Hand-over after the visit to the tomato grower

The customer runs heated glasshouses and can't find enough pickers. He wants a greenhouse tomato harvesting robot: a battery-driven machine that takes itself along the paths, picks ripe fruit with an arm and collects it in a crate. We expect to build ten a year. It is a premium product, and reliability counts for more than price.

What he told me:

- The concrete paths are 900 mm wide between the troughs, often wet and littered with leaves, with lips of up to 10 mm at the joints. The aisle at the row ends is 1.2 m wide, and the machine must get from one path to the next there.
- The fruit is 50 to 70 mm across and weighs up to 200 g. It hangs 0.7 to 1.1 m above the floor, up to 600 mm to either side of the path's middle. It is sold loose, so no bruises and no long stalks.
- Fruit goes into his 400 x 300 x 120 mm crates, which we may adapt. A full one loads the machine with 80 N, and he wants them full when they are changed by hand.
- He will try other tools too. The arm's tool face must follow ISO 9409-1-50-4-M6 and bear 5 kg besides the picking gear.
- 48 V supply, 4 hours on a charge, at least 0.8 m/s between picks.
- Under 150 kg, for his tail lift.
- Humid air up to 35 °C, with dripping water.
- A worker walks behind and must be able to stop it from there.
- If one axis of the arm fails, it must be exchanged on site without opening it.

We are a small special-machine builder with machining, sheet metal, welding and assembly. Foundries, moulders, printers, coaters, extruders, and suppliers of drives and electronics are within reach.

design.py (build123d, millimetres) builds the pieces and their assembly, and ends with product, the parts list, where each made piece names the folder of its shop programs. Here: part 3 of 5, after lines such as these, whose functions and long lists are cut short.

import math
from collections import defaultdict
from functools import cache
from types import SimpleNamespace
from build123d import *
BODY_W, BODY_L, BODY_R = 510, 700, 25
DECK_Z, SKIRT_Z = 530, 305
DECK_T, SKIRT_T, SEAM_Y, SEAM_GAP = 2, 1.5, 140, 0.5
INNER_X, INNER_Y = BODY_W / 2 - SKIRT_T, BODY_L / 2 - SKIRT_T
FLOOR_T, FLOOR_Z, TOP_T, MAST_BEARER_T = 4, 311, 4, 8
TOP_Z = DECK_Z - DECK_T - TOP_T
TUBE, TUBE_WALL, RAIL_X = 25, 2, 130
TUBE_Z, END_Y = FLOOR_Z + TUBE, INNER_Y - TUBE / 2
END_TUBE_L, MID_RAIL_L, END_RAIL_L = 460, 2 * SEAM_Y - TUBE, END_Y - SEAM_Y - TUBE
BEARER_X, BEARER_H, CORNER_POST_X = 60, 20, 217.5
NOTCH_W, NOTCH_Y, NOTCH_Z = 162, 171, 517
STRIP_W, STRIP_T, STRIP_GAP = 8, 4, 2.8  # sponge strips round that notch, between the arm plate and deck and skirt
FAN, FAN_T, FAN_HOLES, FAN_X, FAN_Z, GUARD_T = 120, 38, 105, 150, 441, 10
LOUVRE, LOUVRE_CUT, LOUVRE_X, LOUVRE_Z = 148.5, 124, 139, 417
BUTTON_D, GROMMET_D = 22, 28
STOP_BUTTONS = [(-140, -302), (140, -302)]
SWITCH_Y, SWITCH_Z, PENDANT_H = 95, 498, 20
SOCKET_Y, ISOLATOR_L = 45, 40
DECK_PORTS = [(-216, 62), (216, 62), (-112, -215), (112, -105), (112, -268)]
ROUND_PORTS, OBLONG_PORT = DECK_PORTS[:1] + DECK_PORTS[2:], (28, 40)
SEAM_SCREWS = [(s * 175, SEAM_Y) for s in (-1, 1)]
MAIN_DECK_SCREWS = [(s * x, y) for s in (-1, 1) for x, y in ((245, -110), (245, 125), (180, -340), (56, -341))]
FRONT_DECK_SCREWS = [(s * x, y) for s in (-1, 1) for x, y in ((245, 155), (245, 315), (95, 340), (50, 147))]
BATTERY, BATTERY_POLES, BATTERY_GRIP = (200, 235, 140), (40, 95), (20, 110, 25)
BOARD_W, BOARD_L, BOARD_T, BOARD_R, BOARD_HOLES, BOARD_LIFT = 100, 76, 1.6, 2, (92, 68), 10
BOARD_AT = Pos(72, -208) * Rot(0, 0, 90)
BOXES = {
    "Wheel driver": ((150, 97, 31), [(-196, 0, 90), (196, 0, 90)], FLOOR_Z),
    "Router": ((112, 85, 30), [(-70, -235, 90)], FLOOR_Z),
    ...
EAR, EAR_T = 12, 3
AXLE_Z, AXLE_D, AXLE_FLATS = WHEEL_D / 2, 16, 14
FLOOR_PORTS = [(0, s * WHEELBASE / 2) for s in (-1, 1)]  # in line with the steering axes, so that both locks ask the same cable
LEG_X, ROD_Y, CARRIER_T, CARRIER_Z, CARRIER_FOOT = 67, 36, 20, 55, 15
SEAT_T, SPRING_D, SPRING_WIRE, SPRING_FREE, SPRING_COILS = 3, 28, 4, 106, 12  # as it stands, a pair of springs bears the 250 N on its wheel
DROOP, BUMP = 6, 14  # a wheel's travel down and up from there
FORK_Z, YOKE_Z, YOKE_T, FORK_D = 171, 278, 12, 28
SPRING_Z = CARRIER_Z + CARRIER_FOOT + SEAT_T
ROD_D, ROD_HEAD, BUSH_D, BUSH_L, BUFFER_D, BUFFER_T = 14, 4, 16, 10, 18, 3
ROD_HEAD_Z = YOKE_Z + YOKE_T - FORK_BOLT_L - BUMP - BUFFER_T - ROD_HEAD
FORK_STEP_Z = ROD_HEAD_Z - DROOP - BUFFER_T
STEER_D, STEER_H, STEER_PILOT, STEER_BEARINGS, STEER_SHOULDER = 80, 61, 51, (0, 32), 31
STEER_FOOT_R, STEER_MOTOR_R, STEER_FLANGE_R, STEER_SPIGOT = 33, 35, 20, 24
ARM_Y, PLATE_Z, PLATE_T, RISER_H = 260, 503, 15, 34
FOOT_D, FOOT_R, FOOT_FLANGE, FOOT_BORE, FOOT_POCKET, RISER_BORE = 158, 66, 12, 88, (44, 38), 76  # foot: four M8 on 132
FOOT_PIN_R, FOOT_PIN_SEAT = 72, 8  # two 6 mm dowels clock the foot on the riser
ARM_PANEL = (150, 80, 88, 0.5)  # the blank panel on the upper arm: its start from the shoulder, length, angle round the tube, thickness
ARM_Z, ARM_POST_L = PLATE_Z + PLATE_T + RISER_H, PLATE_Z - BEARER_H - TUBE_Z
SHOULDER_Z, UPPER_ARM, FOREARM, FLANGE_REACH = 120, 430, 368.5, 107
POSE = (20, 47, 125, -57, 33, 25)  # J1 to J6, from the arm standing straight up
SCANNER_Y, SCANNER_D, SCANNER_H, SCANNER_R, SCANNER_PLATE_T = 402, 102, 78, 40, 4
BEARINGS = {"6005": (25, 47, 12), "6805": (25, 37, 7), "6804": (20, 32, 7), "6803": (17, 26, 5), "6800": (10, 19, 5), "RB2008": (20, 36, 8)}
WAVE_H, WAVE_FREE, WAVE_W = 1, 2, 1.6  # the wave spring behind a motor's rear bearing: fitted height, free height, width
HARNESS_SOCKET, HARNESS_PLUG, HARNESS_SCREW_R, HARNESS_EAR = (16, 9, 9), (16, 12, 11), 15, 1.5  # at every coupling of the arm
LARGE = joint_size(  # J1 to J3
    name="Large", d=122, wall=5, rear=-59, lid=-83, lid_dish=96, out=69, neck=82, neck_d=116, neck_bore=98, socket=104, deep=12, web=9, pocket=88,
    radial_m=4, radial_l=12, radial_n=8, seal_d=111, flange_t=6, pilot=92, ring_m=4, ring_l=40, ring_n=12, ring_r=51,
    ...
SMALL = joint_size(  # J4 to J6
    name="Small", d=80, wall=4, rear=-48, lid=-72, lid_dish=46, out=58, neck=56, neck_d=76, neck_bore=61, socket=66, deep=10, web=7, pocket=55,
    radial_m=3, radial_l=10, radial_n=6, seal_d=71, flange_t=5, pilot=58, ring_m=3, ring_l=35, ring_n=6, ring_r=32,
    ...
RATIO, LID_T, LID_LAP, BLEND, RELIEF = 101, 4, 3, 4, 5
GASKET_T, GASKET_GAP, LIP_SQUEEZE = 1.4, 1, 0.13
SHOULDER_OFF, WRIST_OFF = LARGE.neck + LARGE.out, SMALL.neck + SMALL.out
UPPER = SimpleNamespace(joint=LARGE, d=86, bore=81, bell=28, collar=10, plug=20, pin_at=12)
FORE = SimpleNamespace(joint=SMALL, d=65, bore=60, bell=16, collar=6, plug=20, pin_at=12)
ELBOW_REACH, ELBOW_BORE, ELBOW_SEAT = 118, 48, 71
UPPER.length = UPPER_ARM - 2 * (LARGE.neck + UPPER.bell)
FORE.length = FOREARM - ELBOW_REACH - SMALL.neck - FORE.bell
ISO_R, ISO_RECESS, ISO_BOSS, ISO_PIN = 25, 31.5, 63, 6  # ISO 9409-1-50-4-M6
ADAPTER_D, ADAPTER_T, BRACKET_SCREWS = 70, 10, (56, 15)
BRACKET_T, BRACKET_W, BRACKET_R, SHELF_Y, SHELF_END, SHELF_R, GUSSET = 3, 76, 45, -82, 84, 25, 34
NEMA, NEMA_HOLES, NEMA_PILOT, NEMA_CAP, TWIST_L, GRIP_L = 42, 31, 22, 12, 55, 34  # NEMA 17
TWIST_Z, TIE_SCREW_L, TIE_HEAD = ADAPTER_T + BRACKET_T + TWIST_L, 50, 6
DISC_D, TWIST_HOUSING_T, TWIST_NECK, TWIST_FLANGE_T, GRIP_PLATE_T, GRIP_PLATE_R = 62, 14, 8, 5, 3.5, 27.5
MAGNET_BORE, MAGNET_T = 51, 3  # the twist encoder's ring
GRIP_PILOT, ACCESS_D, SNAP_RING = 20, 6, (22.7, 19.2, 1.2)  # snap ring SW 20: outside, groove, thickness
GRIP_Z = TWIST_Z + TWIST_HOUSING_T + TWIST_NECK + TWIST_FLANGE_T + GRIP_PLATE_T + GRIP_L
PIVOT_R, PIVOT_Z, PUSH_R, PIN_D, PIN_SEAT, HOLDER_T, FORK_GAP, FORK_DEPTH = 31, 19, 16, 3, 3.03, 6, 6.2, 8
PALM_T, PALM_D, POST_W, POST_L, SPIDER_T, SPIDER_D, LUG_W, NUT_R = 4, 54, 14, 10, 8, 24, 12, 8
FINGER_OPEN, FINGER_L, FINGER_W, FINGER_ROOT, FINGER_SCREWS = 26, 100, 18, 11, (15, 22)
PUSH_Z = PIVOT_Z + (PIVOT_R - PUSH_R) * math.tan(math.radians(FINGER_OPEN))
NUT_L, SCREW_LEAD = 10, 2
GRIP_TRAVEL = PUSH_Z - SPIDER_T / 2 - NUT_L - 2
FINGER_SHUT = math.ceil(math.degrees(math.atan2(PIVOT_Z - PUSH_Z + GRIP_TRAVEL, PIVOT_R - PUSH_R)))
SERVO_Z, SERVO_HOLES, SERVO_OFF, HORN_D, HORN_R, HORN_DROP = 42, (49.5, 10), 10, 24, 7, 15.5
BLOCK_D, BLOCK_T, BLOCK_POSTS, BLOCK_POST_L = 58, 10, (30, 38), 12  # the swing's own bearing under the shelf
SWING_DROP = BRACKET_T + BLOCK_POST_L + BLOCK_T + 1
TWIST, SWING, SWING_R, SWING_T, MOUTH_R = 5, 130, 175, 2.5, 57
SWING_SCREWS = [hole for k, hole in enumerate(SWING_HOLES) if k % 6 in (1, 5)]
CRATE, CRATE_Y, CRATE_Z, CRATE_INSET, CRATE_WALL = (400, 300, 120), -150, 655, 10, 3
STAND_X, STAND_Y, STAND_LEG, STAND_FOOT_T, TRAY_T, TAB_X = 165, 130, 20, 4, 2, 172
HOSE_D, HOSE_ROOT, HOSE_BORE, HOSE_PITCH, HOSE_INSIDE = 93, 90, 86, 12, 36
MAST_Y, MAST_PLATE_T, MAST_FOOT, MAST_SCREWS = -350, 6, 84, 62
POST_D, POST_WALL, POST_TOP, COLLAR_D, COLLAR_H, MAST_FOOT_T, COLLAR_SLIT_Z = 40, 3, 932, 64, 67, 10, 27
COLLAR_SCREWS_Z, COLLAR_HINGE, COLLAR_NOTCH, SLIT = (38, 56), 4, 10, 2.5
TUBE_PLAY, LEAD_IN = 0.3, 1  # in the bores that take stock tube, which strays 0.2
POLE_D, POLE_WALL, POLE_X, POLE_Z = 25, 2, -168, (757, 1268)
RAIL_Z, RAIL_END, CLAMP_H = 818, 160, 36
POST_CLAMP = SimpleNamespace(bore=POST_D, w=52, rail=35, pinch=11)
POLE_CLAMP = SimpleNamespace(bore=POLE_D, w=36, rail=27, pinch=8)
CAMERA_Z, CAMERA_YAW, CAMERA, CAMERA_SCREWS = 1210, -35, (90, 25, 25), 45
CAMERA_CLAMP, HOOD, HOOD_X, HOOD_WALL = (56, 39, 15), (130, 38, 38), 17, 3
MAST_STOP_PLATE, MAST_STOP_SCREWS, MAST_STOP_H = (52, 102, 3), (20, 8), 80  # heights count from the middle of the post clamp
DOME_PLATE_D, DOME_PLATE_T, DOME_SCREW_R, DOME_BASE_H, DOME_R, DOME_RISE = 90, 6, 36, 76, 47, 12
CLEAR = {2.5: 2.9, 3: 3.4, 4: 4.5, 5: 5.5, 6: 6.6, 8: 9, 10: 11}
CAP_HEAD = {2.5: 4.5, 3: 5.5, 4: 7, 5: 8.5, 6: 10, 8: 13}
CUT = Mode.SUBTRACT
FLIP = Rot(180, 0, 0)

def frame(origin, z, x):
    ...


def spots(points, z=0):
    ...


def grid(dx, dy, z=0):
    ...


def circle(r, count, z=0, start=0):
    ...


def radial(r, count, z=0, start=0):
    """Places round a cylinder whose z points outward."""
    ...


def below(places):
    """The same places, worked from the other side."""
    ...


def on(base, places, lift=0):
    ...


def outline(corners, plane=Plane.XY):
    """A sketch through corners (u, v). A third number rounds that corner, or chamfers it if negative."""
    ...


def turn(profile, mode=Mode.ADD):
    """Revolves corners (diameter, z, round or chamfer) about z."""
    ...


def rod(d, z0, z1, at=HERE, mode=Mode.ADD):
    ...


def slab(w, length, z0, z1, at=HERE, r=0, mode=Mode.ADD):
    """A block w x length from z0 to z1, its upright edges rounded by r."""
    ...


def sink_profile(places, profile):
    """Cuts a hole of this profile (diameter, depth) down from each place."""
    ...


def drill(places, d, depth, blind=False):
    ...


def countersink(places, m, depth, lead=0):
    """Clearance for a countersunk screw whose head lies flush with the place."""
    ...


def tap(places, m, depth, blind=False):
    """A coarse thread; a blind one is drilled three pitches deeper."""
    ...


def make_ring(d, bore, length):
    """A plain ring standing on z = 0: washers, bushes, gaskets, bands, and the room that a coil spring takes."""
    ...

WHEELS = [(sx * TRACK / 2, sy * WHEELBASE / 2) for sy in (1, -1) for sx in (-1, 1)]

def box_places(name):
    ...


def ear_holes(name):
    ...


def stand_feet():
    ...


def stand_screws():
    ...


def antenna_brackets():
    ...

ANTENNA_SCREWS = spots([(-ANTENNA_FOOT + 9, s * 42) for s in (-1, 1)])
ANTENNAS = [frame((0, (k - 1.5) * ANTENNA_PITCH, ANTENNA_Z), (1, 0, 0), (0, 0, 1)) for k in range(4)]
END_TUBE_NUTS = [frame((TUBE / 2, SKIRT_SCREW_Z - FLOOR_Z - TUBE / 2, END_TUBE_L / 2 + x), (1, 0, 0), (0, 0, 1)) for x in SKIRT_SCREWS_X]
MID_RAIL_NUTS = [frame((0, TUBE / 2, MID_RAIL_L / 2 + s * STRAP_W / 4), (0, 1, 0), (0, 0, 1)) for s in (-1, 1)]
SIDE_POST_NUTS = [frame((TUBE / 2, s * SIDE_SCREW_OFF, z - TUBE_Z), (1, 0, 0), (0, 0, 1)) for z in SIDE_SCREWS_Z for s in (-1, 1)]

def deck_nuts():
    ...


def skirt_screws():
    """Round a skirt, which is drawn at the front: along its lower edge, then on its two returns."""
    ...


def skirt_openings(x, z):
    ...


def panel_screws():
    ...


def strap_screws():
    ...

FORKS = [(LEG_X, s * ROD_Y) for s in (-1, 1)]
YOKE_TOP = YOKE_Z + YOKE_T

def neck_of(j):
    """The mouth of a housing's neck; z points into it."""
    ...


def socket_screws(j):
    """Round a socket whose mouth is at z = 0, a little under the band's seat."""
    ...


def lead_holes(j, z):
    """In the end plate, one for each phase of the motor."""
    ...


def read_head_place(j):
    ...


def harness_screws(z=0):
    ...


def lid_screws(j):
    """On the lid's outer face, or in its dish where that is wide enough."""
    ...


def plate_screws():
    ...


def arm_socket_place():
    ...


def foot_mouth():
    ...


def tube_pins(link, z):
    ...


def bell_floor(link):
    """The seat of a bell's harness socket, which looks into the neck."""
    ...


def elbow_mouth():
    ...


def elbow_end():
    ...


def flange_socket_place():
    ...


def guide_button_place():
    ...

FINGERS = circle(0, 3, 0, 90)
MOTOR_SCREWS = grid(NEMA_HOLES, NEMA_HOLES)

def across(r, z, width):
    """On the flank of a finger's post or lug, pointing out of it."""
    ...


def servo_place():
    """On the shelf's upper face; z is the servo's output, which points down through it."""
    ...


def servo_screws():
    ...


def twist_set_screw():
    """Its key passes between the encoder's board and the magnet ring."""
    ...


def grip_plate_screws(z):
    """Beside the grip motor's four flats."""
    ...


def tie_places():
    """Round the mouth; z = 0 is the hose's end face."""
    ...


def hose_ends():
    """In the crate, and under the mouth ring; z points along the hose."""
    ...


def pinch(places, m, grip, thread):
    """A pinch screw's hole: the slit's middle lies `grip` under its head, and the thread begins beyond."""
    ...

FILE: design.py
def tube_bore(mouth, tube, depth, through=True):
    """A bore for stock tube, with a lead-in at each open end."""
    d = tube + TUBE_PLAY
    sink_profile([mouth], [(d + 2 * LEAD_IN, 0), (d, LEAD_IN), *([(d, depth - LEAD_IN), (d + 2 * LEAD_IN, depth)] if through else [(d, depth)])])


def collar_screws():
    return [frame((-7, -(POST_D + COLLAR_D) / 4 + 1, z), (-1, 0, 0), (0, 0, 1)) for z in COLLAR_SCREWS_Z]


@cache
def make_mast_foot():
    with BuildPart() as foot:
        slab(MAST_FOOT, MAST_FOOT, 0, MAST_FOOT_T, r=-6)
        rod(COLLAR_D, MAST_FOOT_T, COLLAR_H)
        tube_bore(Pos(0, 0, COLLAR_H), POST_D, COLLAR_H - MAST_FOOT_T, through=False)
        drill([Pos(0, 0, MAST_FOOT_T)], POST_D - 2 * POST_WALL, MAST_FOOT_T)
        slab(COLLAR_D + 2, COLLAR_D / 2, COLLAR_SLIT_Z - SLIT, COLLAR_SLIT_Z, [Pos(0, -COLLAR_D / 4 - COLLAR_HINGE)], mode=CUT)
        slab(SLIT, COLLAR_D / 2, COLLAR_SLIT_Z, COLLAR_H, [Pos(0, -COLLAR_D / 4 - COLLAR_HINGE)], mode=CUT)
        slab(COLLAR_NOTCH, 30, 0, 20, on(Pos(0, COLLAR_NOTCH / 2 - 15), collar_screws()), r=COLLAR_NOTCH / 2 - 0.01, mode=CUT)
        pinch(collar_screws(), 5, 7, 10.5)
        drill(grid(MAST_SCREWS, MAST_SCREWS, MAST_FOOT_T), CLEAR[6], MAST_FOOT_T)
    return foot.part


@cache
def make_pipe(d, wall, length):
    return make_ring(d, d - 2 * wall, length)


@cache
def make_tube_plug():  # its ribs are drawn pressed flat
    bore = POLE_D - 2 * POLE_WALL + 0.04
    with BuildPart() as plug:
        turn([(0, 1.5), (POLE_D, 1.5, 0.8), (POLE_D, 0), (bore, 0), (bore, -10, -1), (bore - 4, -10), (bore - 4, 0), (0, 0)])
    return plug.part


@cache
def make_inline_connector():
    """It hangs on the dome camera's lead."""
    with BuildPart() as connector:
        turn([(5, 0), (10, 0), (12, -18), (20, -22, 1), (20, -44, 1), (12, -48), (10, -56), (5, -56)])
    return connector.part


def post_pin(r, z):
    return radial(r, 1, z, 90)


@cache
def make_mast_post():
    length = POST_TOP - DECK_Z - MAST_PLATE_T - MAST_FOOT_T
    with BuildPart() as post:
        add(make_pipe(POST_D, POST_WALL, length))
        countersink(post_pin(POST_D / 2, length - 12), 4, POST_WALL + 0.5)
    return post.part


def clamp_ends(c):
    return -c.rail - POLE_D / 2 - 14, c.bore / 2 + 14


def clamp_screws(c):
    """Two down through the rail's slit, one across the upright's."""
    rear, front = clamp_ends(c)
    return spots([(s * c.pinch, rear + 7) for s in (-1, 1)], 10) + [frame((-10, front - 7, 0), (-1, 0, 0), (0, 0, 1))]


def clamp_back():
    """On the post clamp's rear face, pointing out of it; y is up."""
    return frame((0, clamp_ends(POST_CLAMP)[0], 0), (0, -1, 0), (1, 0, 0))


def mast_stop_screws():
    """Both in the clamp's upper jaw, so that the plate leaves its slit free."""
    return spots([(s * MAST_STOP_SCREWS[0], MAST_STOP_SCREWS[1]) for s in (-1, 1)])


def mast_stop_place():
    return Pos(0, MAST_Y, RAIL_Z) * clamp_back() * Pos(0, 0, MAST_STOP_PLATE[2])


@cache
def make_mast_stop_plate():
    """Carries the mast's stop button; the outer face is at z = 0."""
    w, h, t = MAST_STOP_PLATE
    with BuildPart() as plate:
        slab(w, h, -t, 0, [Pos(0, h / 2 + 2)], r=4)
        drill(spots([(0, MAST_STOP_H)]), BUTTON_D + 0.3, t)
        drill(mast_stop_screws(), CLEAR[4], t)
    return plate.part


@cache
def make_cross_clamp(post):
    c = POST_CLAMP if post else POLE_CLAMP
    rear, front = clamp_ends(c)
    with BuildPart() as clamp:
        slab(c.w, front - rear, -CLAMP_H / 2, CLAMP_H / 2, [Pos(0, (front + rear) / 2)], r=-1.5)
        tube_bore(Pos(0, 0, CLAMP_H / 2), c.bore, CLAMP_H)
        tube_bore(frame((c.w / 2, -c.rail, 0), (1, 0, 0), (0, 1, 0)), POLE_D, c.w)
        slab(c.w, -c.rail - rear, -SLIT / 2, SLIT / 2, [Pos(0, (rear - c.rail) / 2)], mode=CUT)
        slab(SLIT, front, -CLAMP_H / 2, CLAMP_H / 2, [Pos(0, front / 2)], mode=CUT)
        rod(CAP_HEAD[5] + 1, 0, 20, clamp_screws(c), CUT)
        pinch(clamp_screws(c), 5, 10, 12)
        if post:
            tap(on(clamp_back(), mast_stop_screws()), 4, 8, blind=True)
    return clamp.part


def camera_screws():
    return [frame((s * CAMERA_SCREWS / 2, -CAMERA_CLAMP[1] / 2, 0), (0, -1, 0), (1, 0, 0)) for s in (-1, 1)]


def camera_hood_place():
    return frame((0, CAMERA_CLAMP[1] / 2, 0), (0, 1, 0), (-1, 0, 0))


def camera_set_screw():
    return frame((0, -CAMERA_CLAMP[1] / 2, 0), (0, -1, 0), (1, 0, 0))


@cache
def make_camera_clamp():
    w, length, h = CAMERA_CLAMP
    with BuildPart() as clamp:
        slab(w, length, -h / 2, h / 2, r=-1.5)
        tube_bore(Pos(0, 0, h / 2), POLE_D, h)
        drill(camera_screws(), CLEAR[3], length)
        tap([camera_set_screw()], 6, 8.5)
    return clamp.part


@cache
def make_hood():
    """Open to the front, which is z; a window at one end lets the camera's plug out."""
    w, h, depth = HOOD
    with BuildPart() as hood:
        slab(w, h, 0, depth, [Pos(-HOOD_X, 0)], r=4)
        slab(w - 2 * HOOD_WALL + 1, h - 2 * HOOD_WALL, HOOD_WALL, depth, [Pos(-HOOD_X, 0)], r=2, mode=CUT)
        slab(30, 22, 0, 12, [Pos(-HOOD_X - w / 2 + 4, 0)], r=4, mode=CUT)
        drill(spots([(s * CAMERA_SCREWS / 2, 0) for s in (-1, 1)], HOOD_WALL), CLEAR[3], HOOD_WALL)
    return hood.part


@cache
def make_depth_camera(glass):
    w, h, depth = CAMERA
    with BuildPart() as camera:
        if glass:
            slab(w - 5, h - 5, depth - 1, depth, r=h / 2 - 2.6)
            rod(9, depth, depth + 0.4, spots([(x, 0) for x in (-32, -17, 12, 32)]))
        else:
            slab(w, h, 0, depth, r=h / 2 - 0.1)
            slab(w - 5, h - 5, depth - 1, depth, r=h / 2 - 2.6, mode=CUT)
            drill(below(spots([(s * CAMERA_SCREWS / 2, 0) for s in (-1, 1)])), 3, 4)
    return camera.part


@cache
def make_dome_plate():
    plug = POST_D - 2 * POST_WALL - 0.3
    with BuildPart() as plate:
        turn([(20, -22), (plug, -22, -1), (plug, 0), (DOME_PLATE_D, 0, -0.5), (DOME_PLATE_D, DOME_PLATE_T, -0.5), (20, DOME_PLATE_T)])
        drill(circle(DOME_SCREW_R, 3, DOME_PLATE_T, 90), CLEAR[4], DOME_PLATE_T)
        tap(post_pin(plug / 2, -12), 4, 7.5)
    return plate.part


@cache
def make_dome(part):
    """The pan and tilt camera: its base, the dome that pans, and the ball that tilts in the dome's slot."""
    h, r = DOME_BASE_H, DOME_R
    with BuildPart() as dome:
        if part == "base":
            turn([(0, 0), (124, 0, 5), (120, 28), (118.5, 28.5), (119.8, 29), (113, h - 7), (110, h - 7), (110, h, 2), (2 * r + 9, h), (2 * r + 9, h - 40), (20.2, h - 40), (20.2, h - 56), (0, h - 56)])
            drill(below(circle(DOME_SCREW_R, 3, 0, 90)), 4, 9)
            drill(radial(62, 1, 16, -78), 5, 4)  # the microphone
        elif part == "pan":
            turn([(0, h - 55.9), (20, h - 55.9), (20, h - 39.9), (2 * r + 8, h - 39.9), (2 * r + 8, h), (2 * r, h + 8), (2 * r, h + DOME_RISE + r, r - 2), (0, h + DOME_RISE + r)])
            extrude(outline([(-26, h + 10, 25.9), (26, h + 10, 25.9), (26, h + 2 * r), (-26, h + 2 * r)], Plane.XZ), 2 * r, both=True, mode=CUT)  # the slot ends round
            add(Solid.make_sphere(r - 1).moved(tilt_place()) & Solid.make_box(52, 4 * r, 4 * r).moved(Pos(-26, -2 * r)), mode=CUT)
            rod(10.2, -32, 32, [tilt_place()], CUT)
        else:
            Sphere(r - 1.5)
            slab(2 * r, 2 * r, -25.5, 25.5, mode=Mode.INTERSECT)
            rod(10, -31.9, 31.9)
            rod(26, r - 6, r, [Rot(0, 0, 20) * Rot(0, 90, 0)], CUT)  # the lens
    return dome.part


def tilt_place():
    return frame((0, 0, DOME_BASE_H + DOME_RISE), (1, 0, 0), (0, 1, 0))


# ================================================================ where everything goes, and in which order
BASE = Pos(0, ARM_Y, ARM_Z)
TURRET = BASE * Rot(0, 0, POSE[0])
SHOULDER = TURRET * Pos(0, 0, SHOULDER_Z) * Rot(90, 0, 0) * Rot(0, 0, POSE[1])  # y along the upper arm
FORE_LINK = SHOULDER * Pos(0, UPPER_ARM) * Rot(0, 0, -POSE[2])  # y along the forearm
WRIST_1 = FORE_LINK * Pos(0, FOREARM, WRIST_OFF) * Rot(0, 0, POSE[3])
WRIST_2 = WRIST_1 * Rot(-90, 0, 0) * Pos(0, 0, WRIST_OFF) * Rot(0, 0, POSE[4])
TOOL = WRIST_2 * Rot(-90, 0, 0) * Pos(0, 0, FLANGE_REACH) * Rot(0, 0, POSE[5])
HAND = TOOL * Rot(0, 0, TWIST)
MODULES = [  # each joint's housing
    TURRET * frame((0, 0, SHOULDER_Z), (0, 0, -1), (0, -1, 0)),
    SHOULDER * frame((0, 0, SHOULDER_OFF), (0, 0, -1), (0, 1, 0)),
    SHOULDER * frame((0, UPPER_ARM, SHOULDER_OFF), (0, 0, -1), (0, -1, 0)),
    FORE_LINK * frame((0, FOREARM, 0), (0, 0, 1), (0, -1, 0)),
    WRIST_1 * frame((0, 0, 0), (0, 1, 0), (0, 0, -1)),
    WRIST_2 * frame((0, 0, 0), (0, 1, 0), (0, 0, -1))]
ELBOW_PLACE = FORE_LINK * Rot(0, 0, 90)
MOUTHS = [  # the socket that each joint's hub goes into
    BASE * foot_mouth(), MODULES[0] * neck_of(LARGE), ELBOW_PLACE * elbow_mouth(),
    MODULES[4] * neck_of(SMALL), MODULES[5] * neck_of(SMALL), TOOL * Pos(0, 0, SMALL.out - FLANGE_REACH)]
# The ranges are the arm's own. With hose and tool cables on, the controller keeps J1 within 90 of straight ahead, J5 and J6 within 90 of the
# hand's level pose, and the mouth within 850 of the crate's port, from which the hose is 935 long. So that the base stays on its wheels, it holds J1 to J3 to 60 degrees a second,
# reached or lost in half a second, holds the shoulder's torque to 170 N m, and lets the wheels run only with the arm folded, with a ramp of 1 m/s2.
AXES = [  # name, size, the body of the housing, the body of the hub, half the range
    ("base", LARGE, "turret", "frame", 360), ("shoulder", LARGE, "upper arm", "turret", 175), ("elbow", LARGE, "upper arm", "forearm", 175),
    ("wrist 1", SMALL, "forearm", "wrist link 1", 175), ("wrist 2", SMALL, "wrist link 1", "wrist link 2", 360), ("wrist 3", SMALL, "wrist link 2", "flange", 360)]
CORNERS = ["front left", "front right", "rear left", "rear right"]
LEGS = [Pos(x, y) * Rot(0, 0, 180 * (x > 0)) for x, y in WHEELS]
MAST = Pos(0, MAST_Y, DECK_Z + MAST_PLATE_T)
RAIL_Y = MAST_Y - POST_CLAMP.rail
POLE_Y = RAIL_Y + POLE_CLAMP.rail
CAMERA_PLACE = Pos(POLE_X, POLE_Y, CAMERA_Z) * Rot(0, 0, CAMERA_YAW)
PENDANT_PLACE = Pos(-226, -282, DECK_Z)
PLACES, BODIES = defaultdict(list), defaultdict(list, frame=[])
ORDER, JOINS, JOINTS, DRIVES, COUPLES, STOPS, LOOPS, SPRINGS, ROLLING = ([] for _ in range(9))
SCREWS = {}


def swing_frame():
    return TOOL * servo_place() * Pos(0, 0, SWING_DROP) * Rot(0, 0, -SWING)


def point(at, x=0, y=0, z=0):
    return [round(v, 4) for v in (at * Pos(x, y, z)).position]


def heading(at, way=(0, 0, 1)):
    return [round(v, 6) for v in (at * Pos(*way)).position - at.position]


def place(piece, body, at):
    PLACES[piece].append(at)
    BODIES[body].append(copy := f"{piece}-{len(PLACES[piece])}")
    return copy


def step(order, copies, way, travel):
    order.append({"put": list(copies), "from": list(way), "travel": travel})


def fit(order, piece, body, places, way=(0, 0, 1), travel=60):
    """Places copies that come in along `way` of their own frames; those that come the same way share a step."""
    copies, ways = [place(piece, body, at) for at in places], defaultdict(list)
    for copy, at in zip(copies, places):
        ways[tuple(round(v, 4) + 0 for v in heading(at, way))].append(copy)
    for direction, some in ways.items():
        step(order, some, direction, travel)
    return copies


def fit_one(order, piece, body, at, way=(0, 0, 1), travel=60):
    return fit(order, piece, body, [at], way, travel)[0]


def fit_group(order, name, steps, way, travel):
    order.append({"group": name, "steps": steps})
    step(order, ["@" + name], way, travel)


def screw(order, body, kind, m, length, places, travel=0):
    """Machine screws without a stiff nut go in with medium thread locker, which also seals those in the lids."""
    name = f"{kind} screw M{m}x{length}"
    SCREWS[name] = (kind, m, length)
    return fit(order, name, body, places, travel=travel or length + 4)


def bearing(order, number, at, outer_body, inner_body, way, seat=None):
    """Gives a bearing's inner ring. The outer one is bonded as it slips into its aluminium seat, unless it floats there."""
    outer, inner = place(f"Bearing {number} outer", outer_body, at), place(f"Bearing {number} inner", inner_body, at)
    step(order, [outer, inner], heading(at, way), 70)
    if seat:
        join("glue", seat, outer)
    return inner


def join(kind, first, *others):
    JOINS.extend([first, other, kind] for other in others)

def hinge(name, parent, child, at, **more):
    JOINTS.append({"name": name, "type": "hinge", "on": parent, "moves": child, "at": point(at), "axis": heading(at), **more})


def drive(joint, by, rated, peak, speed, brake=False):
    DRIVES.append({"joint": joint, "by": by, "rated": rated, "peak": peak, "speed": speed, "brake": brake})


UP, DOWN = (0, 0, 1), (0, 0, -1)


def fit_frame():
    z, f = FLOOR_Z + TUBE / 2, "frame"
    floor = fit_one(ORDER, "Floor", f, Pos(0, 0, FLOOR_Z))
    ends = fit(ORDER, "End tube", f, [frame((-s * END_TUBE_L / 2, s * END_Y, z), (s, 0, 0), (0, s, 0)) for s in (-1, 1)], (0, 1, 0))
    cross = fit(ORDER, "Cross tube", f, [frame((-INNER_X, s * SEAM_Y, z), (1, 0, 0), (0, 1, 0)) for s in (-1, 1)], (0, 1, 0))
    mids = fit(ORDER, "Mid rail", f, [frame((s * RAIL_X, MID_RAIL_L / 2, z), (0, -1, 0), (1, 0, 0)) for s in (-1, 1)], (0, 1, 0))
    join("weld", floor, *ends, *cross, *mids)
    for mid in mids:
        join("weld", mid, *cross)
    posts = []
    for k, sy in enumerate((-1, 1)):
        rails = fit(ORDER, "End rail", f, [Pos(s * RAIL_X, sy * (END_Y + SEAM_Y) / 2 + END_RAIL_L / 2, z) * Rot(90, 0, 0) for s in (-1, 1)], (0, 1, 0))
        for tube in (floor, ends[k], cross[k]):
            join("weld", tube, *rails)
        sides = fit(ORDER, "Side post", f, [Pos(s * (INNER_X - TUBE / 2), sy * SEAM_Y, TUBE_Z) * Rot(0, 0, 90 - 90 * s) for s in (-1, 1)])
        corners = fit(ORDER, "End post", f, spots([(s * (BEARER_X if sy < 0 else CORNER_POST_X), sy * END_Y) for s in (-1, 1)], TUBE_Z))
        join("weld", cross[k], *sides)
        join("weld", ends[k], *corners)
        posts += sides + corners
        if sy < 0:
            join("weld", bearer := fit_one(ORDER, "Mast bearer", f, Pos(0, 0, TOP_Z)), *corners)
    for s in (-1, 1):
        near, far = fit(ORDER, "Arm post", f, spots([(s * BEARER_X, y) for y in (SEAM_Y, END_Y)], TUBE_Z))
        join("weld", cross[1], near)
        join("weld", ends[1], far)
        join("weld", fit_one(ORDER, "Arm bearer", f, Pos(s * BEARER_X, (END_Y + SEAM_Y) / 2, PLATE_Z)), near, far)
    join("weld", fit_one(ORDER, "Top frame", f, Pos(0, 0, TOP_Z + TOP_T)), *posts, bearer)
    for tube, holes in (("End tube", END_TUBE_NUTS), ("Mid rail", MID_RAIL_NUTS), ("Side post", SIDE_POST_NUTS)):
        for k, at in enumerate(PLACES[tube], 1):
            join("crimp", f"{tube}-{k}", *fit(ORDER, "Rivet nut", f, on(at, holes), UP, 15))


def fit_steering(name, leg):
    """Each bearing is pressed onto the shaft by its inner ring, with the shaft's flange on the anvil: the lower on the bench, the upper in the housing."""
    steer, top, spindle = f"{name} leg", leg * Pos(0, 0, FLOOR_Z), []
    outward = [math.copysign(150, leg.position.X), 0, 0]
    ORDER.append({"put": [housing := place("Steering housing", "frame", top)], "path": [[0, 0, 10], outward]})
    screw(ORDER, "frame", "Cap", 6, 16, on(top, below(circle(STEER_FOOT_R, 4, -FLOOR_T, 45))))
    shaft = fit_one(spindle, "Steering shaft", steer, top)
    lower = bearing(spindle, "6005", top * Pos(0, 0, STEER_BEARINGS[0]), "frame", steer, UP, housing)
    fit_one(spindle, "Steering spacer", steer, top * Pos(0, 0, STEER_BEARINGS[0] + BEARINGS["6005"][2]), UP, 50)
    fit_group(ORDER, f"{name} steering", spindle, DOWN, 80)
    upper = bearing(ORDER, "6005", top * Pos(0, 0, STEER_BEARINGS[1]), "frame", steer, UP, housing)
    join("press", shaft, lower, upper)
    fit_one(ORDER, "Lock nut", steer, top * Pos(0, 0, STEER_BEARINGS[1] + BEARINGS["6005"][2]), UP, 30)
    seat = top * Pos(0, 0, STEER_H)
    motor = [place("Steering motor", "frame", seat), place("Steering motor shaft", steer, seat)]
    ORDER.append({"put": motor, "path": [[0, 0, 33], outward]})
    screw(ORDER, "frame", "Cap", 5, 16, on(seat, circle(STEER_MOTOR_R, 4, 8, 45)))
    hinge(f"{name} steering", "frame", steer, Pos(*top.position), range=[-90, 90])
    drive(f"{name} steering", motor, 14, 35, 180)


def fit_leg(name, leg):
    steer, carrier, wheel, steps = f"{name} leg", f"{name} carrier", f"{name} wheel", []
    fit_one(steps, "Yoke", steer, leg * Pos(0, 0, YOKE_Z))
    for k, at in enumerate(on(leg, spots(FORKS))):
        fork = []
        tube = fit_one(fork, "Fork tube", steer, at * Pos(0, 0, FORK_Z))
        for z in (FORK_STEP_Z - BUSH_L - 1, FORK_Z):
            join("press", tube, fit_one(fork, "Fork bush", steer, at * Pos(0, 0, z), DOWN, 70))
        join("glue", tube, rebound := fit_one(fork, "Rebound buffer", steer, at * Pos(0, 0, FORK_STEP_Z), UP, 60))
        fork_rod = fit_one(fork, "Fork rod", carrier, at * Pos(0, 0, SPRING_Z), UP, 245)
        join("glue", fork_rod, bump := fit_one(fork, "Bump buffer", carrier, at * Pos(0, 0, ROD_HEAD_Z + ROD_HEAD), UP, 45))
        fit_group(steps, f"{name} fork {k + 1}", fork, DOWN, 30)
        bolt = fit_one(steps, "Fork bolt", steer, at * Pos(0, 0, YOKE_TOP), UP, 35)
        coil = fit_one(steps, "Spring", carrier, at * Pos(0, 0, SPRING_Z), DOWN, 135)
        fit_one(steps, "Spring seat", carrier, at * Pos(0, 0, SPRING_Z - SEAT_T), DOWN, 40)
        SPRINGS.append({"copy": coil, "from": [carrier, point(at, z=SPRING_Z)], "to": [steer, point(at, z=FORK_Z)]})
    fit_one(steps, "Axle carrier", carrier, leg * frame((LEG_X, 0, AXLE_Z), (1, 0, 0), (0, 1, 0)), (0, -1, 0), 120)
    fit(steps, "Stiff nut M10", carrier, on(leg, below(spots(FORKS, CARRIER_Z))), UP, 20)
    fit_group(ORDER, f"{name} leg", steps, DOWN, 30)
    screw(ORDER, steer, "Cap", 6, 20, on(leg, below(circle(STEER_FLANGE_R, 4, YOKE_Z, 45))))
    axle = leg * frame((0, 0, AXLE_Z), (1, 0, 0), (0, 0, 1))
    motor = [place("Hub motor axle", carrier, axle), place("Hub motor shell", wheel, axle), place("Tyre", wheel, axle)]
    step(ORDER, motor, heading(axle, DOWN), 130)
    fit_one(ORDER, "Axle nut", carrier, axle * Pos(0, 0, LEG_X + CARRIER_T / 2), UP, 25)
    JOINTS.append({"name": f"{name} springing", "type": "slide", "on": steer, "moves": carrier, "at": point(leg, LEG_X, 0, FORK_Z), "axis": list(UP), "range": [-DROOP, BUMP]})
    STOPS.extend({"joint": f"{name} springing", "at": end, "between": pair} for end, pair in ((-DROOP, [fork_rod, rebound]), (BUMP, [bump, bolt])))
    hinge(wheel, carrier, wheel, frame(axle.position, (-1, 0, 0), UP))
    drive(wheel, motor[:2], 12, 30, 460, True)
    ROLLING.append([wheel, motor[2]])


def fit_boxes(level):
    """Straight down, but for wheel drivers and router, which slide in under the top frame."""
    down = DECK_Z - level + 20
    for name in BOXES:
        if BOXES[name][2] == level:
            for at in box_places(name):
                paths = {"Wheel driver": [[0, 0, 70], [math.copysign(200, at.position.X), 0, 0]], "Router": [[0, 0, 70], [0, -at.position.Y, 0], [0, 0, down]]}
                ORDER.append({"put": [place(name, "frame", at)], "path": paths.get(name, [[0, 0, down]])})
                screw(ORDER, "frame", "Button", 4, 8, on(at, ear_holes(name), EAR_T), down)


def fit_electrics():
    f, board, down = "frame", Pos(0, 0, FLOOR_Z) * BOARD_AT, DECK_Z - FLOOR_Z + 20
    fit(ORDER, "Floor grommet", f, spots(FLOOR_PORTS, FLOOR_Z), DOWN, 40)
    fit_boxes(FLOOR_Z)
    fit(ORDER, "Board standoff", f, on(board, grid(*BOARD_HOLES)), UP, down)
    fit_one(ORDER, "Control board", f, board * Pos(0, 0, BOARD_LIFT), UP, down)
    screw(ORDER, f, "Button", 3, 6, on(board, grid(*BOARD_HOLES, BOARD_LIFT + BOARD_T)), down)
    pack = []
    battery = fit_one(pack, "Battery", f, Pos(0, 0, FLOOR_Z))
    join("glue", battery, *fit(pack, "Battery pad", f, spots([(s * (BATTERY[0] / 2 - 16), 0) for s in (-1, 1)], FLOOR_Z + BATTERY[2]), UP, 20))
    fit_one(pack, "Battery strap", f, Pos(0, 0, FLOOR_Z), UP, BATTERY[2])
    ORDER.extend([{"group": "battery", "steps": pack}, {"put": ["@battery"], "path": [[0, 0, 42], [-420, 0, 0]]}])  # it is changed through the left side, with its strap on
    screw(ORDER, f, "Button", 4, 8, on(Pos(0, 0, FLOOR_Z), strap_screws()), down)


def fit_button(order, piece, at, panel, body="frame", nut="Panel nut"):
    fit_one(order, piece, body, at, UP, 40)
    fit_one(order, nut, body, at * Pos(0, 0, -panel) * FLIP, UP, 35)


def fit_shell():
    f, rear, front = "frame", [], []
    back = Rot(0, 0, 180)
    fit_one(rear, "Rear skirt", f, back)
    for at in on(back, skirt_openings(FAN_X, FAN_Z)):
        fit_one(rear, "Fan", f, at)
        fit_one(rear, "Fan guard", f, at * Pos(0, 0, FAN_T))
        screw(rear, f, "Sunk", 4, 55, on(at, grid(FAN_HOLES, FAN_HOLES, FAN_T + GUARD_T)))
        fit(rear, "Stiff nut M4", f, on(at, below(grid(FAN_HOLES, FAN_HOLES, -SKIRT_T))), UP, 12)
    fit_group(ORDER, "rear skirt", rear, (0, -1, 0), 230)
    skirt = fit_one(front, "Front skirt", f, Pos())
    join("snap", skirt, *fit(front, "Louvre", f, skirt_openings(LOUVRE_X, LOUVRE_Z)))
    fit_group(ORDER, "front skirt", front, (0, 1, 0), 230)
    screw(ORDER, f, "Button", 4, 8, skirt_screws() + on(back, skirt_screws()))
    for s, name, socket in ((-1, "left", "Service socket"), (1, "right", "Charging socket")):
        side, at = [], frame((s * BODY_W / 2, 0, 0), (s, 0, 0), (0, s, 0))
        switch = at * Pos(-SWITCH_Y, SWITCH_Z)
        fit_one(side, "Side panel", f, at)
        fit_button(side, socket, at * Pos(-SOCKET_Y, SWITCH_Z), SKIRT_T)
        if s < 0:
            fit_button(side, "Power button", switch, SKIRT_T)
        else:
            fit_one(side, "Isolator", f, switch, DOWN, 30)
            fit_one(side, "Panel nut", f, switch, UP, 20)
        fit_group(ORDER, f"{name} panel", side, (s, 0, 0), 60)
        screw(ORDER, f, "Button", 4, 8, on(at, panel_screws()))
    deck, top = [], Pos(0, 0, DECK_Z)
    main = fit_one(deck, "Main deck", f, top)
    join("press", main, *fit(deck, "Clinch nut", f, on(top * Pos(0, 0, -DECK_T), below(deck_nuts())), UP, 10))
    for at in spots(STOP_BUTTONS, DECK_Z):
        fit_button(deck, "Stop button", at, DECK_T)
    fit(deck, "Deck grommet", f, spots(ROUND_PORTS, DECK_Z), UP, 20)
    fit(deck, "Oblong grommet", f, spots(DECK_PORTS[1:2], DECK_Z), UP, 20)
    fit_group(ORDER, "main deck", deck, UP, 60)
    fit_one(ORDER, "Front deck", f, top)
    screw(ORDER, f, "Button", 4, 6, spots(MAIN_DECK_SCREWS + FRONT_DECK_SCREWS + SEAM_SCREWS, DECK_Z))
    fit_boxes(DECK_Z)
    for at in antenna_brackets():
        fit_one(ORDER, "Antenna bracket", f, at)
        screw(ORDER, f, "Button", 4, 8, on(at, ANTENNA_SCREWS, DECK_T))
        fit(ORDER, "Antenna", f, on(at, ANTENNAS), UP, 20)
        fit(ORDER, "Antenna nut", f, on(at, below(on(Pos(), ANTENNAS, -DECK_T))), UP, 12)
    return main


def fit_band(j, body, mouth):
    ORDER.append({"put": [place(f"{j.name} band", body, mouth * Pos(0, 0, 0.5))], "in_place": "opened"})


def couple(j, body, mouth):
    """The screws round a socket, and the rubber band over them."""
    screw(ORDER, body, "Sunk", j.radial_m, j.radial_l, on(mouth, socket_screws(j)))
    fit_band(j, body, mouth)


def hub_floor(k):
    """The seat of the harness socket in a joint's hub."""
    j = AXES[k][1]
    return MOUTHS[k] * Pos(0, 0, j.web_z - j.out)


def neck_floor(k):
    """The seat of the socket that looks into a joint's neck: on a bell, or on a neighbouring joint's hub."""
    if k in (1, 2, 3):
        return MODULES[k] * neck_of(AXES[k][1]) * FLIP * bell_floor(FORE if k == 3 else UPPER)
    return hub_floor(k - 1 if k else 1)


def fit_harness_socket(order, body, floor):
    socket = fit_one(order, "Harness socket", body, floor, UP, 40)
    screw(order, body, "Button", 3, 6, on(floor, harness_screws(HARNESS_EAR)), 40)
    return socket, body, floor


def plug_in(order, socket, body, floor):
    """The plug hangs 50 out of the neck that goes over this spigot. It is pushed on as the two are offered up, and its lead coils round it as they close."""
    join("snap", fit_one(order, "Harness plug", body, floor * Pos(0, 0, HARNESS_SOCKET[2]), UP, 40), socket)


def build_joint(k, housing_name):
    """The steps that build, wire and close one arm joint on the bench. Both bearings are pressed onto the motor shaft first, and the front one passes the stator's bore."""
    name, j, case, out, half = AXES[k]
    at, output, rotor, n = MODULES[k], MOUTHS[k] * Pos(0, 0, -j.out), f"{name} rotor", j.name
    steps, motor, spindle, end, hub_steps = [], [], [], [], []
    z = lambda height: at * Pos(0, 0, height)
    housing = fit_one(steps, housing_name, case, at)
    casing = fit_one(motor, f"{n} casing", case, at)
    join("press", casing, fit_one(motor, f"{n} casing seal", case, z(j.casing_seal_z), UP, 20))
    stator = fit_one(motor, f"{n} stator", case, at, DOWN)
    shaft = fit_one(spindle, f"{n} motor shaft", rotor, at)
    front = bearing(spindle, j.bearing, z(j.front_bearing_z), case, rotor, UP, casing)
    magnets = fit_one(spindle, f"{n} rotor", rotor, z(j.stator_z - j.stator_l + 3), DOWN, 80)
    rear = bearing(spindle, j.bearing, z(j.rear_bearing_z), case, rotor, DOWN)
    fit_group(motor, f"{name} spindle", spindle, heading(at, DOWN), 90)
    plate = fit_one(end, f"{n} end plate", case, at)
    fit_one(end, f"{n} wave spring", case, z(j.rear_bearing_z - WAVE_H), UP, 20)
    join("glue", plate, *fit(end, f"{n} lead sleeve", case, on(at, lead_holes(j, j.brake_z)), UP, 20))
    fit_group(motor, f"{name} end plate", end, heading(at, DOWN), 50)
    brake = [place(f"{n} brake", case, at), place(f"{n} brake disc", rotor, at)]
    step(motor, brake, heading(at, DOWN), 30)
    screw(motor, case, "Cap", j.brake_m, j.brake_screw, on(at, below(circle(j.brake_r, 3, j.brake_z - j.brake_l))))
    motor_ring = fit_one(motor, f"{n} motor encoder ring", rotor, z(j.ring_z), DOWN, 20)
    cover_steps = []
    cover = fit_one(cover_steps, f"{n} brake cover", case, at)
    join("glue", cover, fit_one(cover_steps, "Encoder read head", case, at * read_head_place(j), UP, 30))
    fit_group(motor, f"{name} cover", cover_steps, heading(at, DOWN), 40)
    screw(motor, case, "Cap", j.tie_m, j.tie_l, on(at, below(circle(j.tie_r, 3, j.cover_z, 60))))
    reducer = [place(f"{n} flexspline", case, at), place(f"{n} rigid ring", out, output), place(f"{n} wave generator", rotor, at)]
    step(motor, reducer, heading(at), 40)
    fit_group(steps, f"{name} cartridge", motor, heading(at, DOWN), 130)
    screw(steps, case, "Cap", j.ring_m, j.ring_l, on(at, circle(j.ring_r, j.ring_n, j.seat_z)))
    seal = fit_one(steps, f"{n} lip seal", case, z(j.seal_z), UP, 20)
    hub = fit_one(hub_steps, f"{n} hub", out, output)
    join("press", hub, fit_one(hub_steps, f"{n} hub seal", out, output * Pos(0, 0, j.hub_z - 2) * FLIP, UP, 20))
    tube = fit_one(hub_steps, f"{n} centre tube", out, output, DOWN, 30)
    fit_group(steps, f"{name} hub", hub_steps, heading(at), 140)
    screw(steps, out, "Cap", j.hub_m, j.hub_l, on(output, circle(j.hub_r, j.hub_n, j.web_z)))
    bearing(steps, j.tail, z(j.cover_z), case, out, DOWN, cover)
    fit_one(steps, f"{n} output encoder ring", out, output * Pos(0, 0, j.cover_z), DOWN, 30)
    fit_one(steps, f"{n} tube nut", out, output * Pos(0, 0, j.cover_z - 4) * FLIP, UP, 20)
    fit_one(steps, f"{n} drive", case, at, DOWN, 30)
    fit(steps, f"{n} standoff", case, on(at, below(circle(j.tie_r, 3, j.board_z - BOARD_T))), UP, 20)
    outlet = fit_harness_socket(steps, out, hub_floor(k))
    close_joint(steps, k)
    plug_in(steps, *outlet)
    join("glue", casing, stator)
    join("glue", shaft, magnets, brake[1], motor_ring)
    join("glue", tube, hub)
    join("press", shaft, front, rear, reducer[2])
    join("press", housing, seal)
    parent, child = (out, case) if k < 2 else (case, out)
    hinge(name, parent, child, at * FLIP if k < 2 else at, range=[-half - POSE[k], half - POSE[k]])
    hinge(rotor, case, rotor, at)
    COUPLES.append({"follows": rotor, "drive": name, "ratio": RATIO, "between": [reducer[2], reducer[0 if k < 2 else 1]], "unit": True})
    drive(name, [stator, magnets], j.rated, j.peak, 180, True)
    return steps


def fit_joint(k, housing_name, neck_first):
    """A joint goes on hub first, or with its neck over what is there."""
    name, j, case, out, _ = AXES[k]
    mouth = MODULES[k] * neck_of(j) if neck_first else MOUTHS[k]
    fit_group(ORDER, f"{name} joint", build_joint(k, housing_name), heading(mouth, UP if neck_first else DOWN), 30)
    couple(j, case if neck_first else out, mouth)


def close_joint(order, k):
    """Gasket and lid go on when both leads, from the hub's socket and from the neck, are plugged into the drive."""
    name, j, case, _, _ = AXES[k]
    at = MODULES[k]
    fit_one(order, f"{j.name} lid gasket", case, at * Pos(0, 0, j.rear - (GASKET_GAP + GASKET_T) / 2), DOWN, 30)
    if name == "wrist 3":
        lid = []
        fit_one(lid, "Button lid", case, at)
        fit_button(lid, "Pause button", at * Pos(0, 0, j.lid + 1) * FLIP, LID_T - 1, case, "Button nut")
        fit_group(order, "button lid", lid, heading(at, DOWN), 40)
    else:
        fit_one(order, f"{j.name} lid", case, at, DOWN, 40)
    screw(order, case, "Sunk", 3, 8, on(at, lid_screws(j)))


def fit_seat():
    """The arm plate goes in before front skirt and deck, which press its two strips."""
    f, at = "frame", Pos(0, ARM_Y, PLATE_Z + PLATE_T)
    plate = fit_one(ORDER, "Arm plate", f, at)
    screw(ORDER, f, "Sunk", 8, 25, on(at, plate_screws()[::2]))
    join("glue", plate, fit_one(ORDER, "Skirt strip", f, frame((0, INNER_Y - STRIP_GAP, NOTCH_Z), (0, 1, 0), (-1, 0, 0)), UP, 20),
         fit_one(ORDER, "Deck strip", f, Pos(0, NOTCH_Y, DECK_Z - DECK_T - STRIP_GAP), UP, 20))


def fit_arm():
    f, plate = "frame", Pos(0, ARM_Y, PLATE_Z + PLATE_T)
    scanner, top = [], plate * Pos(0, SCANNER_Y - ARM_Y, SCANNER_PLATE_T)
    fit_one(scanner, "Scanner plate", f, plate)
    step(scanner, [place(f"Scanner {part}", f, top) for part in ("foot", "window", "top")], UP, 30)
    screw(scanner, f, "Button", 4, 10, on(top, below(circle(SCANNER_R, 4, -SCANNER_PLATE_T, 45))))
    fit_group(ORDER, "scanner", scanner, UP, 40)
    screw(ORDER, f, "Button", 8, 30, on(plate, plate_screws()[1::2], SCANNER_PLATE_T))
    fit_one(ORDER, "Riser", f, plate)
    fit_one(ORDER, "Arm socket", f, plate * arm_socket_place(), UP, 20)
    join("glue", "Riser-1", *fit(ORDER, "Foot pin", f, on(BASE, circle(FOOT_PIN_R, 2, -FOOT_PIN_SEAT)), UP, 20))
    fit_one(ORDER, "Foot", f, BASE)
    screw(ORDER, f, "Cap", 8, 60, on(BASE, circle(FOOT_R, 4, FOOT_FLANGE, 45)))
    fit_joint(0, "Red housing", False)
    fit_joint(1, "Red housing", False)
    link, body, (low, high) = [], "upper arm", [MODULES[k] * neck_of(LARGE) * FLIP for k in (1, 2)]
    tube_at = low * Pos(0, 0, UPPER.bell)
    tube = fit_one(link, "Upper arm tube", body, tube_at)
    join("glue", tube, *fit(link, "Large bell", body, [low, high], DOWN, 30))
    screw(link, body, "Sunk", 3, 6, on(tube_at, tube_pins(UPPER, UPPER.pin_at) + tube_pins(UPPER, UPPER.length - UPPER.pin_at)))
    for k in (1, 2):
        plug_in(link, *fit_harness_socket(link, body, neck_floor(k)))
    fit_group(ORDER, "upper arm tube", link, heading(low), 30)
    couple(LARGE, body, low * FLIP)
    fit_joint(2, "Grey housing", True)
    link, body, tube_at = [], "forearm", ELBOW_PLACE * elbow_end()
    elbow = fit_one(link, "Elbow", body, ELBOW_PLACE)
    tube = fit_one(link, "Forearm tube", body, tube_at, UP, 30)
    join("glue", tube, elbow, fit_one(link, "Small bell", body, MODULES[3] * neck_of(SMALL) * FLIP, DOWN, 30))
    screw(link, body, "Sunk", 3, 6, on(tube_at, tube_pins(FORE, FORE.pin_at) + tube_pins(FORE, FORE.length - FORE.pin_at)))
    plug_in(link, *fit_harness_socket(link, body, neck_floor(3)))
    fit_group(ORDER, "forearm tube", link, heading(MOUTHS[2]), 30)
    couple(LARGE, body, MOUTHS[2])
    for k in (3, 4, 5):
        fit_joint(k, "Wrist housing", True)
    fit_one(ORDER, "Tool flange", "flange", TOOL, UP, 30)
    couple(SMALL, "flange", MOUTHS[5])
    fit_one(ORDER, "Tool socket", "flange", TOOL * flange_socket_place(), UP, 20)
    fit_one(ORDER, "Guide button", "flange", TOOL * guide_button_place(), UP, 20)
    join("glue", "Upper arm tube-1", fit_one(ORDER, "Arm panel", "upper arm", SHOULDER * frame((0, ARM_PANEL[0], SHOULDER_OFF), (0, 1, 0), (0, 0, -1)), (1, 0, 0), 20))
    for piece, body, at in (("Upper arm strap", "upper arm", UPPER_STRAP), ("Forearm strap", "forearm", FOREARM_STRAP)):
        ORDER.append({"put": [strap := place(piece, body, at)], "in_place": "wound"})
        join("tie", strap, piece.replace("strap", "tube-1"))


UPPER_STRAP = SHOULDER * frame((0, LARGE.neck + UPPER.bell + 18, SHOULDER_OFF), (0, 1, 0), (-1, 0, -1))
FOREARM_STRAP = FORE_LINK * frame((0, ELBOW_REACH + 1, 0), (0, 1, 0), (-1, 0, 1))


def fit_twist(face):
    """Housing, bearing, encoder and hub go onto the twist motor as one."""
    b, steps, top, hub_at = "flange", [], face * Pos(0, 0, TWIST_HOUSING_T), HAND * Pos(0, 0, TWIST_Z + TWIST_HOUSING_T)
    width, rotor = BEARINGS["6804"][2], []
    housing = fit_one(steps, "Twist housing", b, face)
    bearing(steps, "6804", top * Pos(0, 0, -width), b, "hand", UP, housing)
    fit_one(steps, "Twist encoder", b, top, UP, 20)
    hub = fit_one(rotor, "Twist hub", "hand", hub_at)
    join("glue", hub, fit_one(rotor, "Twist magnet ring", "hand", hub_at * Pos(0, 0, TWIST_NECK - MAGNET_T), DOWN, 30))
    fit_group(steps, "twist hub", rotor, heading(face), 30)
    steps.append({"put": [place("Snap ring", "hand", hub_at * Pos(0, 0, -width - SNAP_RING[2]))], "in_place": "opened"})
    fit_group(ORDER, "twist bearing", steps, heading(face), 30)
    screw(ORDER, b, "Button", 3, 20, on(top, MOTOR_SCREWS, BOARD_T), 40)
    screw(ORDER, "hand", "Set", 3, 8, [hub_at * twist_set_screw()])


def fit_gripper():
    unit, face, back = [], HAND * Pos(0, 0, GRIP_Z), HAND * Pos(0, 0, GRIP_Z - GRIP_L - GRIP_PLATE_T)
    nut_at, spider_at = face * Pos(0, 0, PUSH_Z - SPIDER_T / 2), face * Pos(0, 0, PUSH_Z)
    fit_one(unit, "Grip plate", "hand", back)
    motor = [place("Grip motor", "hand", face), place("Lead screw", "lead screw", face), place("Lead nut", "spider", nut_at)]
    step(unit, motor, heading(face), 30)
    screw(unit, "hand", "Sunk", 3, 30, on(back, below(MOTOR_SCREWS)))
    fit_group(ORDER, "grip motor", unit, heading(face), 20)
    screw(ORDER, "hand", "Cap", 3, 8, on(back, grip_plate_screws(GRIP_PLATE_T)))
    palm = fit_one(ORDER, "Palm", "hand", face)
    screw(ORDER, "hand", "Cap", 3, 8, on(face, MOTOR_SCREWS, PALM_T))
    spider = fit_one(ORDER, "Spider", "spider", spider_at, UP, 30)
    screw(ORDER, "spider", "Sunk", 3, 12, on(spider_at, circle(NUT_R, 3, SPIDER_T / 2, 30)))
    washer = fit_one(ORDER, "Stop washer", "lead screw", spider_at * Pos(0, 0, SPIDER_T / 2), UP, 10)
    screw(ORDER, "lead screw", "Button", 3, 6, [spider_at * Pos(0, 0, SPIDER_T / 2 + 0.8)])
    for k, side in enumerate(on(face, FINGERS)):
        body, finger = f"finger {k + 1}", []
        at = side * frame((PIVOT_R, 0, PIVOT_Z), (0, -1, 0), (1, 0, 0)) * Rot(0, 0, -FINGER_OPEN)
        fit_one(finger, "Finger holder", body, at)
        fit_one(finger, "Finger", body, at, (0, 1, 0), 30)
        screw(finger, body, "Button", 3, 12, on(at, spots([(0, y) for y in FINGER_SCREWS], FINGER_W / 2)))
        fit_group(ORDER, body, finger, heading(at, (0, 1, 0)), 40)
        join("glue", palm, fit_one(ORDER, "Pivot pin", "hand", side * across(PIVOT_R, PIVOT_Z, POST_W) * FLIP, DOWN, 16))
        join("glue", spider, fit_one(ORDER, "Push pin", "spider", side * across(PUSH_R, PUSH_Z, LUG_W) * FLIP, DOWN, 14))
        hinge(body, "hand", body, at, range=[0, FINGER_OPEN + FINGER_SHUT])
        LOOPS.append({"type": "slot", "between": [body, "spider"], "at": point(side, PUSH_R, 0, PUSH_Z), "axis": heading(at), "along": heading(at, (1, 0, 0))})
    JOINTS.append({"name": "grip", "type": "slide", "on": "hand", "moves": "spider", "at": point(spider_at), "axis": heading(face, DOWN), "range": [0, round(GRIP_TRAVEL, 2)]})
    STOPS.extend([{"joint": "grip", "at": 0, "between": [spider, washer]}, {"joint": "grip", "at": round(GRIP_TRAVEL, 2), "between": [motor[2], motor[0]]}])
    hinge("lead screw", "hand", "lead screw", face)
    COUPLES.append({"follows": "lead screw", "drive": "grip", "ratio": 360 / SCREW_LEAD, "between": motor[1:], "unit": True})
    drive("grip", motor[:2], 80, 120, 15)


def fit_hand():
    b, steps = "flange", []
    join("press", "Tool flange-1", fit_one(ORDER, "Flange pin", b, TOOL * Pos(0, ISO_R, -7), UP, 20))
    fit_one(ORDER, "Tool adapter", b, TOOL, UP, 20)
    screw(ORDER, b, "Sunk", 6, 16, on(TOOL, circle(ISO_R, 4, ADAPTER_T, 45)))
    bracket = fit_one(steps, "Tool bracket", b, TOOL)
    gussets = [TOOL * frame((x, SHELF_Y, ADAPTER_T + BRACKET_T), (1, 0, 0), (0, 1, 0)) for x in (4 - BRACKET_W / 2, BRACKET_W / 2 - 4 - BRACKET_T)]
    join("weld", bracket, *fit(steps, "Gusset", b, gussets, (1, 1, 0), 30))
    seat, swing = TOOL * servo_place(), swing_frame()
    servo = [place("Servo", b, seat), place("Servo horn", "swing", swing * Pos(0, 0, -SWING_DROP))]
    step(steps, servo, heading(seat, DOWN), 25)
    fit(steps, "Block standoff", b, on(seat, grid(*BLOCK_POSTS, BRACKET_T)), UP, 20)
    unit, top = [], seat * Pos(0, 0, BRACKET_T + BLOCK_POST_L)
    block = fit_one(unit, "Swing block", b, top)
    bearing(unit, "RB2008", swing * Pos(0, 0, HORN_DROP - SWING_DROP), b, "swing", DOWN, block)
    fit_group(steps, "swing bearing", unit, heading(seat), 20)
    screw(steps, b, "Sunk", 3, 16, on(top, grid(*BLOCK_POSTS, BLOCK_T)))
    screw(steps, b, "Button", 3, 6, on(seat, servo_screws(), 2.5))
    face = TOOL * Pos(0, 0, TWIST_Z)
    motor = [place("Twist motor", b, face), place("Twist motor shaft", "hand", HAND * Pos(0, 0, TWIST_Z))]
    step(steps, motor, heading(face), 30)
    fit(steps, "Tie screw", b, on(TOOL, below(on(Pos(0, 0, ADAPTER_T), MOTOR_SCREWS))), UP, TIE_SCREW_L + 4)
    fit_group(ORDER, "tool bracket", steps, heading(TOOL), 30)
    screw(ORDER, b, "Cap", 4, 10, on(TOOL, grid(*BRACKET_SCREWS, ADAPTER_T + BRACKET_T)))
    fit_twist(face)
    fit_gripper()
    hinge("twist", b, "hand", face, range=[-180, 180])
    drive("twist", motor, 0.4, 0.55, 360)
    mouth = []
    ring = fit_one(mouth, "Mouth ring", "swing", swing * Pos(0, 0, SWING_T))
    fit_one(mouth, "Swing arm", "swing", swing, DOWN, 20)
    screw(mouth, "swing", "Button", 3, 10, on(swing, below(spots(SWING_SCREWS))))
    fit(mouth, "Stiff nut M3", "swing", on(swing, spots(SWING_SCREWS, 2 * SWING_T)), UP, 10)
    fit_one(ORDER, "Swing hub", "swing", swing * Pos(0, 0, HORN_DROP - SWING_DROP), UP, 20)
    fit_group(ORDER, "hose mouth", mouth, heading(swing), 20)
    screw(ORDER, "swing", "Button", 3, 16, on(swing, circle(HORN_R, 4, SWING_T, 45)))
    hinge("hose swing", b, "swing", swing, range=[0, SWING])
    drive("hose swing", servo, 1.5, 3.4, 300)
    return ring


def fit_stand():
    f, stand = "frame", []
    tray = fit_one(stand, "Tray", f, Pos(0, CRATE_Y, CRATE_Z))
    for s, foot_at in zip((-1, 1), stand_feet()):
        legs = fit(stand, "Stand leg", f, on(foot_at, spots([(0, -STAND_Y), (0, STAND_Y)], STAND_FOOT_T)), DOWN, 20)
        foot_at = foot_at if s > 0 else foot_at * Pos(0, 0, STAND_FOOT_T) * Rot(0, 180, 0)
        join("weld", tray, *legs)
        join("weld", fit_one(stand, "Stand foot", f, foot_at, (0, 0, -s), 20), *legs)
    ORDER.extend([{"group": "stand", "steps": stand}, {"put": ["@stand"], "path": [[0, 0, 120], [0, -400, 0]]}])
    screw(ORDER, f, "Button", 4, 8, spots(stand_screws(), DECK_Z + STAND_FOOT_T))
    return tray


def fit_crate(tray):
    """With the hose pulled out of its port, the crate lifts over the tray's tabs and comes off to the left."""
    at = Pos(0, CRATE_Y, CRATE_Z)
    ORDER.append({"put": [crate := place("Crate", "frame", at)], "path": [[0, 0, 45], [-500, 0, 0]]})
    join("rests", crate, tray)
    join("rests", fit_one(ORDER, "Tomato", "frame", at * Pos(140, 100, CRATE_WALL), UP, 130), crate)
    return crate


def fit_hose(crate, ring):
    """Ties lace it to the mouth ring. Its other end snaps into the crate's port, and a snag pulls it out there before the swing arm bends."""
    hose = fit_one(ORDER, "Hose", "swing", Pos(), (1, 0, 0), 2 * HOSE_INSIDE)
    join("snap", hose, crate)
    for at in on(hose_ends()[1], tie_places()):
        ORDER.append({"put": [tie := place("Hose tie", "swing", at)], "in_place": "tied"})
        join("tie", tie, hose, ring)
